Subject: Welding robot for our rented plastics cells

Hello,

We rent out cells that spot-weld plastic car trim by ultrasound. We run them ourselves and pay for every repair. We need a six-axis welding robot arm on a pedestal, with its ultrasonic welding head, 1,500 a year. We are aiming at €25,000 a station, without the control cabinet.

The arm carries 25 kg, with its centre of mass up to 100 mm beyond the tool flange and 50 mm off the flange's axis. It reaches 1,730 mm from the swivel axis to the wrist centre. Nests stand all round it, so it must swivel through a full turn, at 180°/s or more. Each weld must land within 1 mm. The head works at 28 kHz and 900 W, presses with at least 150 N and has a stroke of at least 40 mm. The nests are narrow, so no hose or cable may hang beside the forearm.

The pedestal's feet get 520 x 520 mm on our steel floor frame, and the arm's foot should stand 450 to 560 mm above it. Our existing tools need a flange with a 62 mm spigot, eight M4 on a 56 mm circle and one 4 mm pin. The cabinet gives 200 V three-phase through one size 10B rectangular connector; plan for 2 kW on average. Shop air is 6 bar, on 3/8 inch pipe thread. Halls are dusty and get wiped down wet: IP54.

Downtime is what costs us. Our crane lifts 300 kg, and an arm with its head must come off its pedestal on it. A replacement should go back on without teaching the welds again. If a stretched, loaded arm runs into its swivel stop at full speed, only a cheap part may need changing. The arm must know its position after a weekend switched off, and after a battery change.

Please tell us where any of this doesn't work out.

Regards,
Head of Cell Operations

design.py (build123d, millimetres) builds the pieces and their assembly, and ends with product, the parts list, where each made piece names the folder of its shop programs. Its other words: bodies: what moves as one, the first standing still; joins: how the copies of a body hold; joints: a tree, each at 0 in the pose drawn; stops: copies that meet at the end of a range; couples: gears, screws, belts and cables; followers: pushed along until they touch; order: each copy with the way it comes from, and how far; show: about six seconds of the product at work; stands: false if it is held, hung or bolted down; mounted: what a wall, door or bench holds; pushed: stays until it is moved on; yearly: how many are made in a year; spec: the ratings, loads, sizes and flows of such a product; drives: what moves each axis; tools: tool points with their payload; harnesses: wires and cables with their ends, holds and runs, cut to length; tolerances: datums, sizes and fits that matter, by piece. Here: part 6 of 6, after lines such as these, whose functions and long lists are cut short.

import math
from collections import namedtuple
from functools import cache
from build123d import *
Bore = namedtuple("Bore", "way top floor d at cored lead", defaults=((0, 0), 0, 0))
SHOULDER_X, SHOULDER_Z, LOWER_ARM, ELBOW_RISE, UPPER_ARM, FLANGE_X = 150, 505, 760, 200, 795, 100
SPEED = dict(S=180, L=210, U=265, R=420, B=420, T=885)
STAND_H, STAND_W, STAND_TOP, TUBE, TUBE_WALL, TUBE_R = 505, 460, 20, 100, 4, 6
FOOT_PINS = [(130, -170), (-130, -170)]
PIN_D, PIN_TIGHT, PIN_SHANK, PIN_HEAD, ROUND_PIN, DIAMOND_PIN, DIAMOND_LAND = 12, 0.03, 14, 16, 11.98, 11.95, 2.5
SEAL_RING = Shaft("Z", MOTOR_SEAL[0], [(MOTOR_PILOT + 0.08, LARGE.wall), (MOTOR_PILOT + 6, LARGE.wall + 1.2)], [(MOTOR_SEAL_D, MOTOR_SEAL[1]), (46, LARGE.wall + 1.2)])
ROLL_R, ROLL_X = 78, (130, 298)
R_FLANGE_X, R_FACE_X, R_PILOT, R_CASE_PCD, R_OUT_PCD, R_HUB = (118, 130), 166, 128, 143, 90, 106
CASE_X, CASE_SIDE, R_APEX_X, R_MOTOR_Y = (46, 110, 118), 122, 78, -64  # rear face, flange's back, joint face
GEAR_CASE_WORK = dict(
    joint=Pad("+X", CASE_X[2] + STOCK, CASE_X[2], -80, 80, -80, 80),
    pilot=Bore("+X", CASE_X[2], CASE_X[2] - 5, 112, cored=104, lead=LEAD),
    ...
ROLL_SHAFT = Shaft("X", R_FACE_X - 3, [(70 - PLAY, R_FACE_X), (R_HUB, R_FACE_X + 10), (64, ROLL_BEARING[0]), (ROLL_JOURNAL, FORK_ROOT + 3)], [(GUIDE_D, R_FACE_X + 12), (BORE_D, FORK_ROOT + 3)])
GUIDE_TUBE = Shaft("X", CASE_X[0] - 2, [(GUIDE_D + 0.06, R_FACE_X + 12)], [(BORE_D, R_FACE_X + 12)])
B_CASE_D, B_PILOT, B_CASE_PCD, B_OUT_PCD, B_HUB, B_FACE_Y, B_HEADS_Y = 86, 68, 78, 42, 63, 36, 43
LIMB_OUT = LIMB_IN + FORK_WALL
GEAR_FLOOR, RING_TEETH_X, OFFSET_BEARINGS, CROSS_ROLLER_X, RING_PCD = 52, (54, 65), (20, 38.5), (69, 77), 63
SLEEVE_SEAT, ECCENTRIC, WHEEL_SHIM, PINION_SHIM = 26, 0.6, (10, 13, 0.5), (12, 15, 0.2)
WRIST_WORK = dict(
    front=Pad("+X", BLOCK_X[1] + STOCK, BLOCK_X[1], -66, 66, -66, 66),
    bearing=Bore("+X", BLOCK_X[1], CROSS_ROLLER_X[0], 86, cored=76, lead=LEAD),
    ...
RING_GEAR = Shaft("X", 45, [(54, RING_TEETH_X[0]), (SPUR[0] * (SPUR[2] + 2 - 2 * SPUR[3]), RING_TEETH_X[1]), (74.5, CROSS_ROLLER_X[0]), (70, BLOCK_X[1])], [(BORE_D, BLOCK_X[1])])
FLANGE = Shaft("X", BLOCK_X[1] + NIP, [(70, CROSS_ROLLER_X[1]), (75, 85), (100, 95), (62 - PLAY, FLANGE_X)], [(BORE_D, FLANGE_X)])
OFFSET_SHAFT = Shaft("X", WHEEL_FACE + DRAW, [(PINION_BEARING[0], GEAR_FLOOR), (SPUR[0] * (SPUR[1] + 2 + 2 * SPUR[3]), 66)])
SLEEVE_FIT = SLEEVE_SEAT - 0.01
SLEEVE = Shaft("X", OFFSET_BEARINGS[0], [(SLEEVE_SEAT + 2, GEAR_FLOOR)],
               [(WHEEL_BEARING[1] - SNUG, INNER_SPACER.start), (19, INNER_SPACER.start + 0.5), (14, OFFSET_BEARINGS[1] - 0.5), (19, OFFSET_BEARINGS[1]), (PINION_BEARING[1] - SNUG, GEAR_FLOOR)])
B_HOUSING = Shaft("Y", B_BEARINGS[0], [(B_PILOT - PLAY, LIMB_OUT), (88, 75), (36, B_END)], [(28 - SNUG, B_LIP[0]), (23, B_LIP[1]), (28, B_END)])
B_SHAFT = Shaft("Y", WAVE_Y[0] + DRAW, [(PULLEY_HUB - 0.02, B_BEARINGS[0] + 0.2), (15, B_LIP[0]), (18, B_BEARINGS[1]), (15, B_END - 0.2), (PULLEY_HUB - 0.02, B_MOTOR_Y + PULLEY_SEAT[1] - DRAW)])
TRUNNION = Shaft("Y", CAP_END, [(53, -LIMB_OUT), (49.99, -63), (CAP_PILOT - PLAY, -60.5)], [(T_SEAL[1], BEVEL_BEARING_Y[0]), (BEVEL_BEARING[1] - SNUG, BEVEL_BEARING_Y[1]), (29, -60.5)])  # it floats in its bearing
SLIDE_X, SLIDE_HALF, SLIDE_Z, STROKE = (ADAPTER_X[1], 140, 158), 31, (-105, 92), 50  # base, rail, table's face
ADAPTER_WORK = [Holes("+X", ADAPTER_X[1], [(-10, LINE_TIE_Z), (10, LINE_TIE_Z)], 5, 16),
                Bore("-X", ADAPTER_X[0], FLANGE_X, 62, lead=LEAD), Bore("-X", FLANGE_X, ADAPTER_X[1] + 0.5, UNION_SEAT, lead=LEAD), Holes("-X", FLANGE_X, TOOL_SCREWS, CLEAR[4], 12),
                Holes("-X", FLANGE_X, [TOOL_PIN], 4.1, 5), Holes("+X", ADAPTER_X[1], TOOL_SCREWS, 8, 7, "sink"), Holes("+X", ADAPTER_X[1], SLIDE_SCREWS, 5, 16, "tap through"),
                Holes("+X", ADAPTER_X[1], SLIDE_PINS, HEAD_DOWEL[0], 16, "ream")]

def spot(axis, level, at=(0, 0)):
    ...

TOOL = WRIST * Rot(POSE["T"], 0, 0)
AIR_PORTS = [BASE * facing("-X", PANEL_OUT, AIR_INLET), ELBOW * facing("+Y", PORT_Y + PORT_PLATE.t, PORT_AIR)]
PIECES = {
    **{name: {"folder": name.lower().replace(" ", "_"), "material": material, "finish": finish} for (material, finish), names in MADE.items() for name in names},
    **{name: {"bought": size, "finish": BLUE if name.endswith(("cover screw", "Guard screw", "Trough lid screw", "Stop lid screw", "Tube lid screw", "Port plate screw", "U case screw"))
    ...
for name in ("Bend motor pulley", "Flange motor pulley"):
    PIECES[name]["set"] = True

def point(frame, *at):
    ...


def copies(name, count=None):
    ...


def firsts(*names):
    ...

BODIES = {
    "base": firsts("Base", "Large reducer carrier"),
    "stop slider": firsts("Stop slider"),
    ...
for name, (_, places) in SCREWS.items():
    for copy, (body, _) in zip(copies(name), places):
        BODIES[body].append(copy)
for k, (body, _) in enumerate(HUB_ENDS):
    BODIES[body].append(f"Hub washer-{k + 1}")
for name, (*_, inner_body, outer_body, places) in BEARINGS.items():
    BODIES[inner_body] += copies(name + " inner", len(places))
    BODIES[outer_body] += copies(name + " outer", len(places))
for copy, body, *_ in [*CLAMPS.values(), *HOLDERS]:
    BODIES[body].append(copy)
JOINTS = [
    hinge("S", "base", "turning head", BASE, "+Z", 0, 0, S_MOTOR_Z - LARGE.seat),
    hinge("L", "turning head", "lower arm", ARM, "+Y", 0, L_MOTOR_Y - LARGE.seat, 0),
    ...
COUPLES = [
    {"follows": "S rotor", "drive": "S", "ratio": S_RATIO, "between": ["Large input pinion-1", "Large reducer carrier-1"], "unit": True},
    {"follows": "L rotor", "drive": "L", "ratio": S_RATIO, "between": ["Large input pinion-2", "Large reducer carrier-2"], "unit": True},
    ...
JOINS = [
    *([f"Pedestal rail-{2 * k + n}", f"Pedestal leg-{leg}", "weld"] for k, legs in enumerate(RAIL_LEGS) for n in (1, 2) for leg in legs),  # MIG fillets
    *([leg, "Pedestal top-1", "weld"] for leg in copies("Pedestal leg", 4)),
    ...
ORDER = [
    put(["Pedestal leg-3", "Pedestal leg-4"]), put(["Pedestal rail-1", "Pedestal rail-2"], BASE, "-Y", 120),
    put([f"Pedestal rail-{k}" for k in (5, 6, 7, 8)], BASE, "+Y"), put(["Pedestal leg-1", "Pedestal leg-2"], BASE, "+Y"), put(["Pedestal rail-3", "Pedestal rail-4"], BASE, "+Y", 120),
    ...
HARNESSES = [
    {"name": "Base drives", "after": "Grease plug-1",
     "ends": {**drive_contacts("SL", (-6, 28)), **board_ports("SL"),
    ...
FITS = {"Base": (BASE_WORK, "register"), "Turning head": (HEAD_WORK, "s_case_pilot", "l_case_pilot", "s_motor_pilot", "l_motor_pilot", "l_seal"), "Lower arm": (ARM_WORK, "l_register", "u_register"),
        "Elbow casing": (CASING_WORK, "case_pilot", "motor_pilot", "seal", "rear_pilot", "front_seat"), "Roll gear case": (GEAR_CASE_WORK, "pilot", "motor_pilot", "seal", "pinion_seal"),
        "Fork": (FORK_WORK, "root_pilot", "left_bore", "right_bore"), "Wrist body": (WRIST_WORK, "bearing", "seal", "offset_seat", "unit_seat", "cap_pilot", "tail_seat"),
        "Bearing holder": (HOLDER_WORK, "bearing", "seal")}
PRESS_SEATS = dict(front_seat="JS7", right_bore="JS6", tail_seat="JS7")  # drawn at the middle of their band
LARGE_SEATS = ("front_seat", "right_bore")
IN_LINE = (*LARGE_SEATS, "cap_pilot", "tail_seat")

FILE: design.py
DATUMS = {"Elbow casing": [(ROLL_X[0], 0, ELBOW_RISE + R_CASE_PCD / 2), (ROLL_X[0] + 5, 0, ELBOW_RISE + R_PILOT / 2)],
          "Fork": [(UPPER_ARM, LIMB_OUT, B_CASE_PCD / 2), (UPPER_ARM, LIMB_OUT - 3, B_PILOT / 2)], "Wrist body": [(0, B_FACE_Y, 0), (0, B_FACE_Y + 1, B_HUB / 2)],
          "Roll gear case": [(CASE_X[2], 0, R_CASE_PCD / 2 - 8), (CASE_X[2] - 3, 0, GEAR_CASE_WORK["pilot"].d / 2)]}
# Seats that place a gear: they are held so closely that sleeve and shims have the range to set the mesh
GEAR_SEATS = [WRIST_WORK["bearing"], WRIST_WORK["offset_seat"], GEAR_CASE_WORK["motor_pilot"]]
# Turned pieces: sizes, and the band of each step that fits, outside and inside
TURNED_FITS = {"Seal ring": (SEAL_RING, {0: "h6"}, {0: "H8"}), "Guide tube": (GUIDE_TUBE, {0: "h6"}, {}), "Roll shaft": (ROLL_SHAFT, {0: "js6", 3: "h6"}, {0: "H6"}),
               "Bend housing": (B_HOUSING, {0: "js7"}, {0: "JS6", 2: "H7"}), "Bend input shaft": (B_SHAFT, {0: "js6", 1: "js6", 3: "js6", 4: "js6"}, {}),
               "Trunnion": (TRUNNION, {1: "js6", 2: "js7"}, {0: "H8", 1: "JS6"}), "Eccentric sleeve": (SLEEVE, {}, {0: "JS6", 4: "JS6"}), "Pinion shaft": (OFFSET_SHAFT, {0: "js5"}, {}),
               "Ring gear": (RING_GEAR, {0: "h8", 3: "h5"}, {}), "Tool flange": (FLANGE, {0: "h5", 2: "h8", 3: "h7"}, {})}
# The four shoulders that clamp the cross roller: a point on each
SHOULDERS = {"Wrist body": (CROSS_ROLLER_X[0], 42, 0), "Bearing holder": (CROSS_ROLLER_X[1], 42, 0), "Ring gear": (CROSS_ROLLER_X[0], 36, 0), "Tool flange": (CROSS_ROLLER_X[1], 36, 0)}


def bored_fit(key, bore):
    size = PRESS_SEATS.get(key, "H8" if key.endswith("seal") else "H7")
    return {"at": spot(bore.way, (bore.top + bore.floor) / 2, bore.at), "d": bore.d, "size": size, "ra": 1.6, **({"position": 0.06 if key in LARGE_SEATS else 0.04} if key in IN_LINE or bore in GEAR_SEATS else {})}


def turned_fits(sizes, steps, bands):
    levels = [sizes.start] + [end for _, end in steps]
    return [{"at": spot(sizes.axis, (levels[k] + levels[k + 1]) / 2), "d": steps[k][0], "size": size, "ra": 0.8} for k, size in bands.items()]


TOLERANCES = {name: [bored_fit(key, work[key]) for key in keys] for name, (work, *keys) in FITS.items()}
TOLERANCES |= {name: turned_fits(sizes, sizes.outside, outer) + turned_fits(sizes, sizes.inside, inner) for name, (sizes, outer, inner) in TURNED_FITS.items()}
TOLERANCES["Head adapter"] = [bored_fit("seat", bore) for bore in ADAPTER_WORK if isinstance(bore, Bore)]
TOLERANCES["Eccentric sleeve"].append({"at": [OFFSET_BEARINGS[1], 0, ECCENTRIC], "d": SLEEVE_FIT, "size": "js5"})
TOLERANCES["Roll gear case"].append({"at": [R_APEX_X, R_MOTOR_Y, 30], "place": 0.05})
for name, level in (("Base", PIN_HEAD / 2), ("Pedestal top", STAND_TOP - PIN_SHANK / 2)):
    TOLERANCES.setdefault(name, []).extend({"at": [*at, level], "d": PIN_D, "size": "H7", "position": 0.05} for at in FOOT_PINS)
for name, at in SHOULDERS.items():
    TOLERANCES[name].append({"at": at, "place": 0.03})

product = {
    "name": "Six-axis industrial welding robot arm, 25 kg, 1730 mm, on a pedestal",
    "yearly": 1500,
    "pieces": PIECES,
    "bodies": BODIES,
    "joins": JOINS,
    "joints": JOINTS,
    "couples": COUPLES,
    "followers": [{"joint": "stop slider", "between": firsts("Stop slider", "Turning head"), "pushed": True}],
    "stops": [{"joint": "stop slider", "at": end, "between": ["Stop slider-1", tube]} for end, tube in zip(JOINTS[-1]["range"], copies("Crush tube", 2))],

    # T's amplifier is limited to what the wrist's gears bear, and S's to 3630 rpm, for the sake of the crush tubes.
    "drives": [
        {"joint": "S", "by": ["Large motor stator-1", "Large motor rotor-1"], "rated": 1180, "peak": 2900, "speed": SPEED["S"], "brake": True},
        {"joint": "L", "by": ["Large motor stator-2", "Large motor rotor-2"], "rated": 1180, "peak": 2900, "speed": SPEED["L"], "brake": True},
        {"joint": "U", "by": ["U motor stator-1", "U motor rotor-1"], "rated": 412, "peak": 1029, "speed": SPEED["U"], "brake": True},
        {"joint": "R", "by": ["R motor stator-1", "R motor rotor-1"], "rated": 82, "peak": 240, "speed": SPEED["R"], "brake": True},
        {"joint": "B", "by": ["Wrist motor stator-1", "Wrist motor rotor-1"], "rated": 44, "peak": 96, "speed": SPEED["B"], "brake": True},
        {"joint": "T", "by": ["Wrist motor stator-2", "Wrist motor rotor-2"], "rated": 32, "peak": 64, "speed": SPEED["T"], "brake": True, "with": "B"},
        {"joint": "weld stroke", "by": firsts("Air slide body", "Air slide table"), "rated": 200, "peak": 240, "speed": 300}],
    "tools": [{"on": "Tool flange-1", "at": point(TOOL, FLANGE_X, 0, 0), "payload_kg": 25}],
    "tolerances": {name: {"general": "ISO 2768-mK", "datums": DATUMS.get(name, []), "features": features} for name, features in TOLERANCES.items()},
    "harnesses": HARNESSES,
    "order": ORDER,
    "show": [{"move": {"weld stroke": STROKE}, "seconds": 0.4}, {"move": {"weld stroke": 0}, "seconds": 0.4},
             {"move": {"S": 30, "L": -8, "U": 12, "R": -72, "B": 134, "T": 143}, "seconds": 1.6},
             {"move": {"weld stroke": STROKE}, "seconds": 0.4}, {"move": {"weld stroke": 0}, "seconds": 0.4},
             {"move": {"S": 22, "L": -96, "U": -26, "R": -72, "B": 85, "T": 143}, "seconds": 1.6},
             {"move": {"S": 0, "L": 0, "U": 0, "R": 0, "B": 0, "T": 0}, "seconds": 1.8}],
    # 250 kg of arm, with estimates of 80 kg for the pedestal and 20 kg for head, generator, valves and lifting bracket
    # IP54: motors and grease rooms are sealed, foam shuts the connector room, and two glands and the conduit's grommet the elbow's side box; the ring room holds only sheathed harness, lies behind a labyrinth and drains
    "spec": {"grams": 350000, "volts": 200, "watts": 2000, "ip": 54, "mates": [["Tool flange-1", "PCD 56"]],
             "flows": [{"of": "air", "bar": 6, "in": point(port, 0, 0, 17), "out": point(port, 0, 0, -13), "bore": 4} for port in AIR_PORTS]},
    "stands": False,
    "mounted": copies("Pedestal leg", 4)}  # welded to the cell's floor frame, which is left out
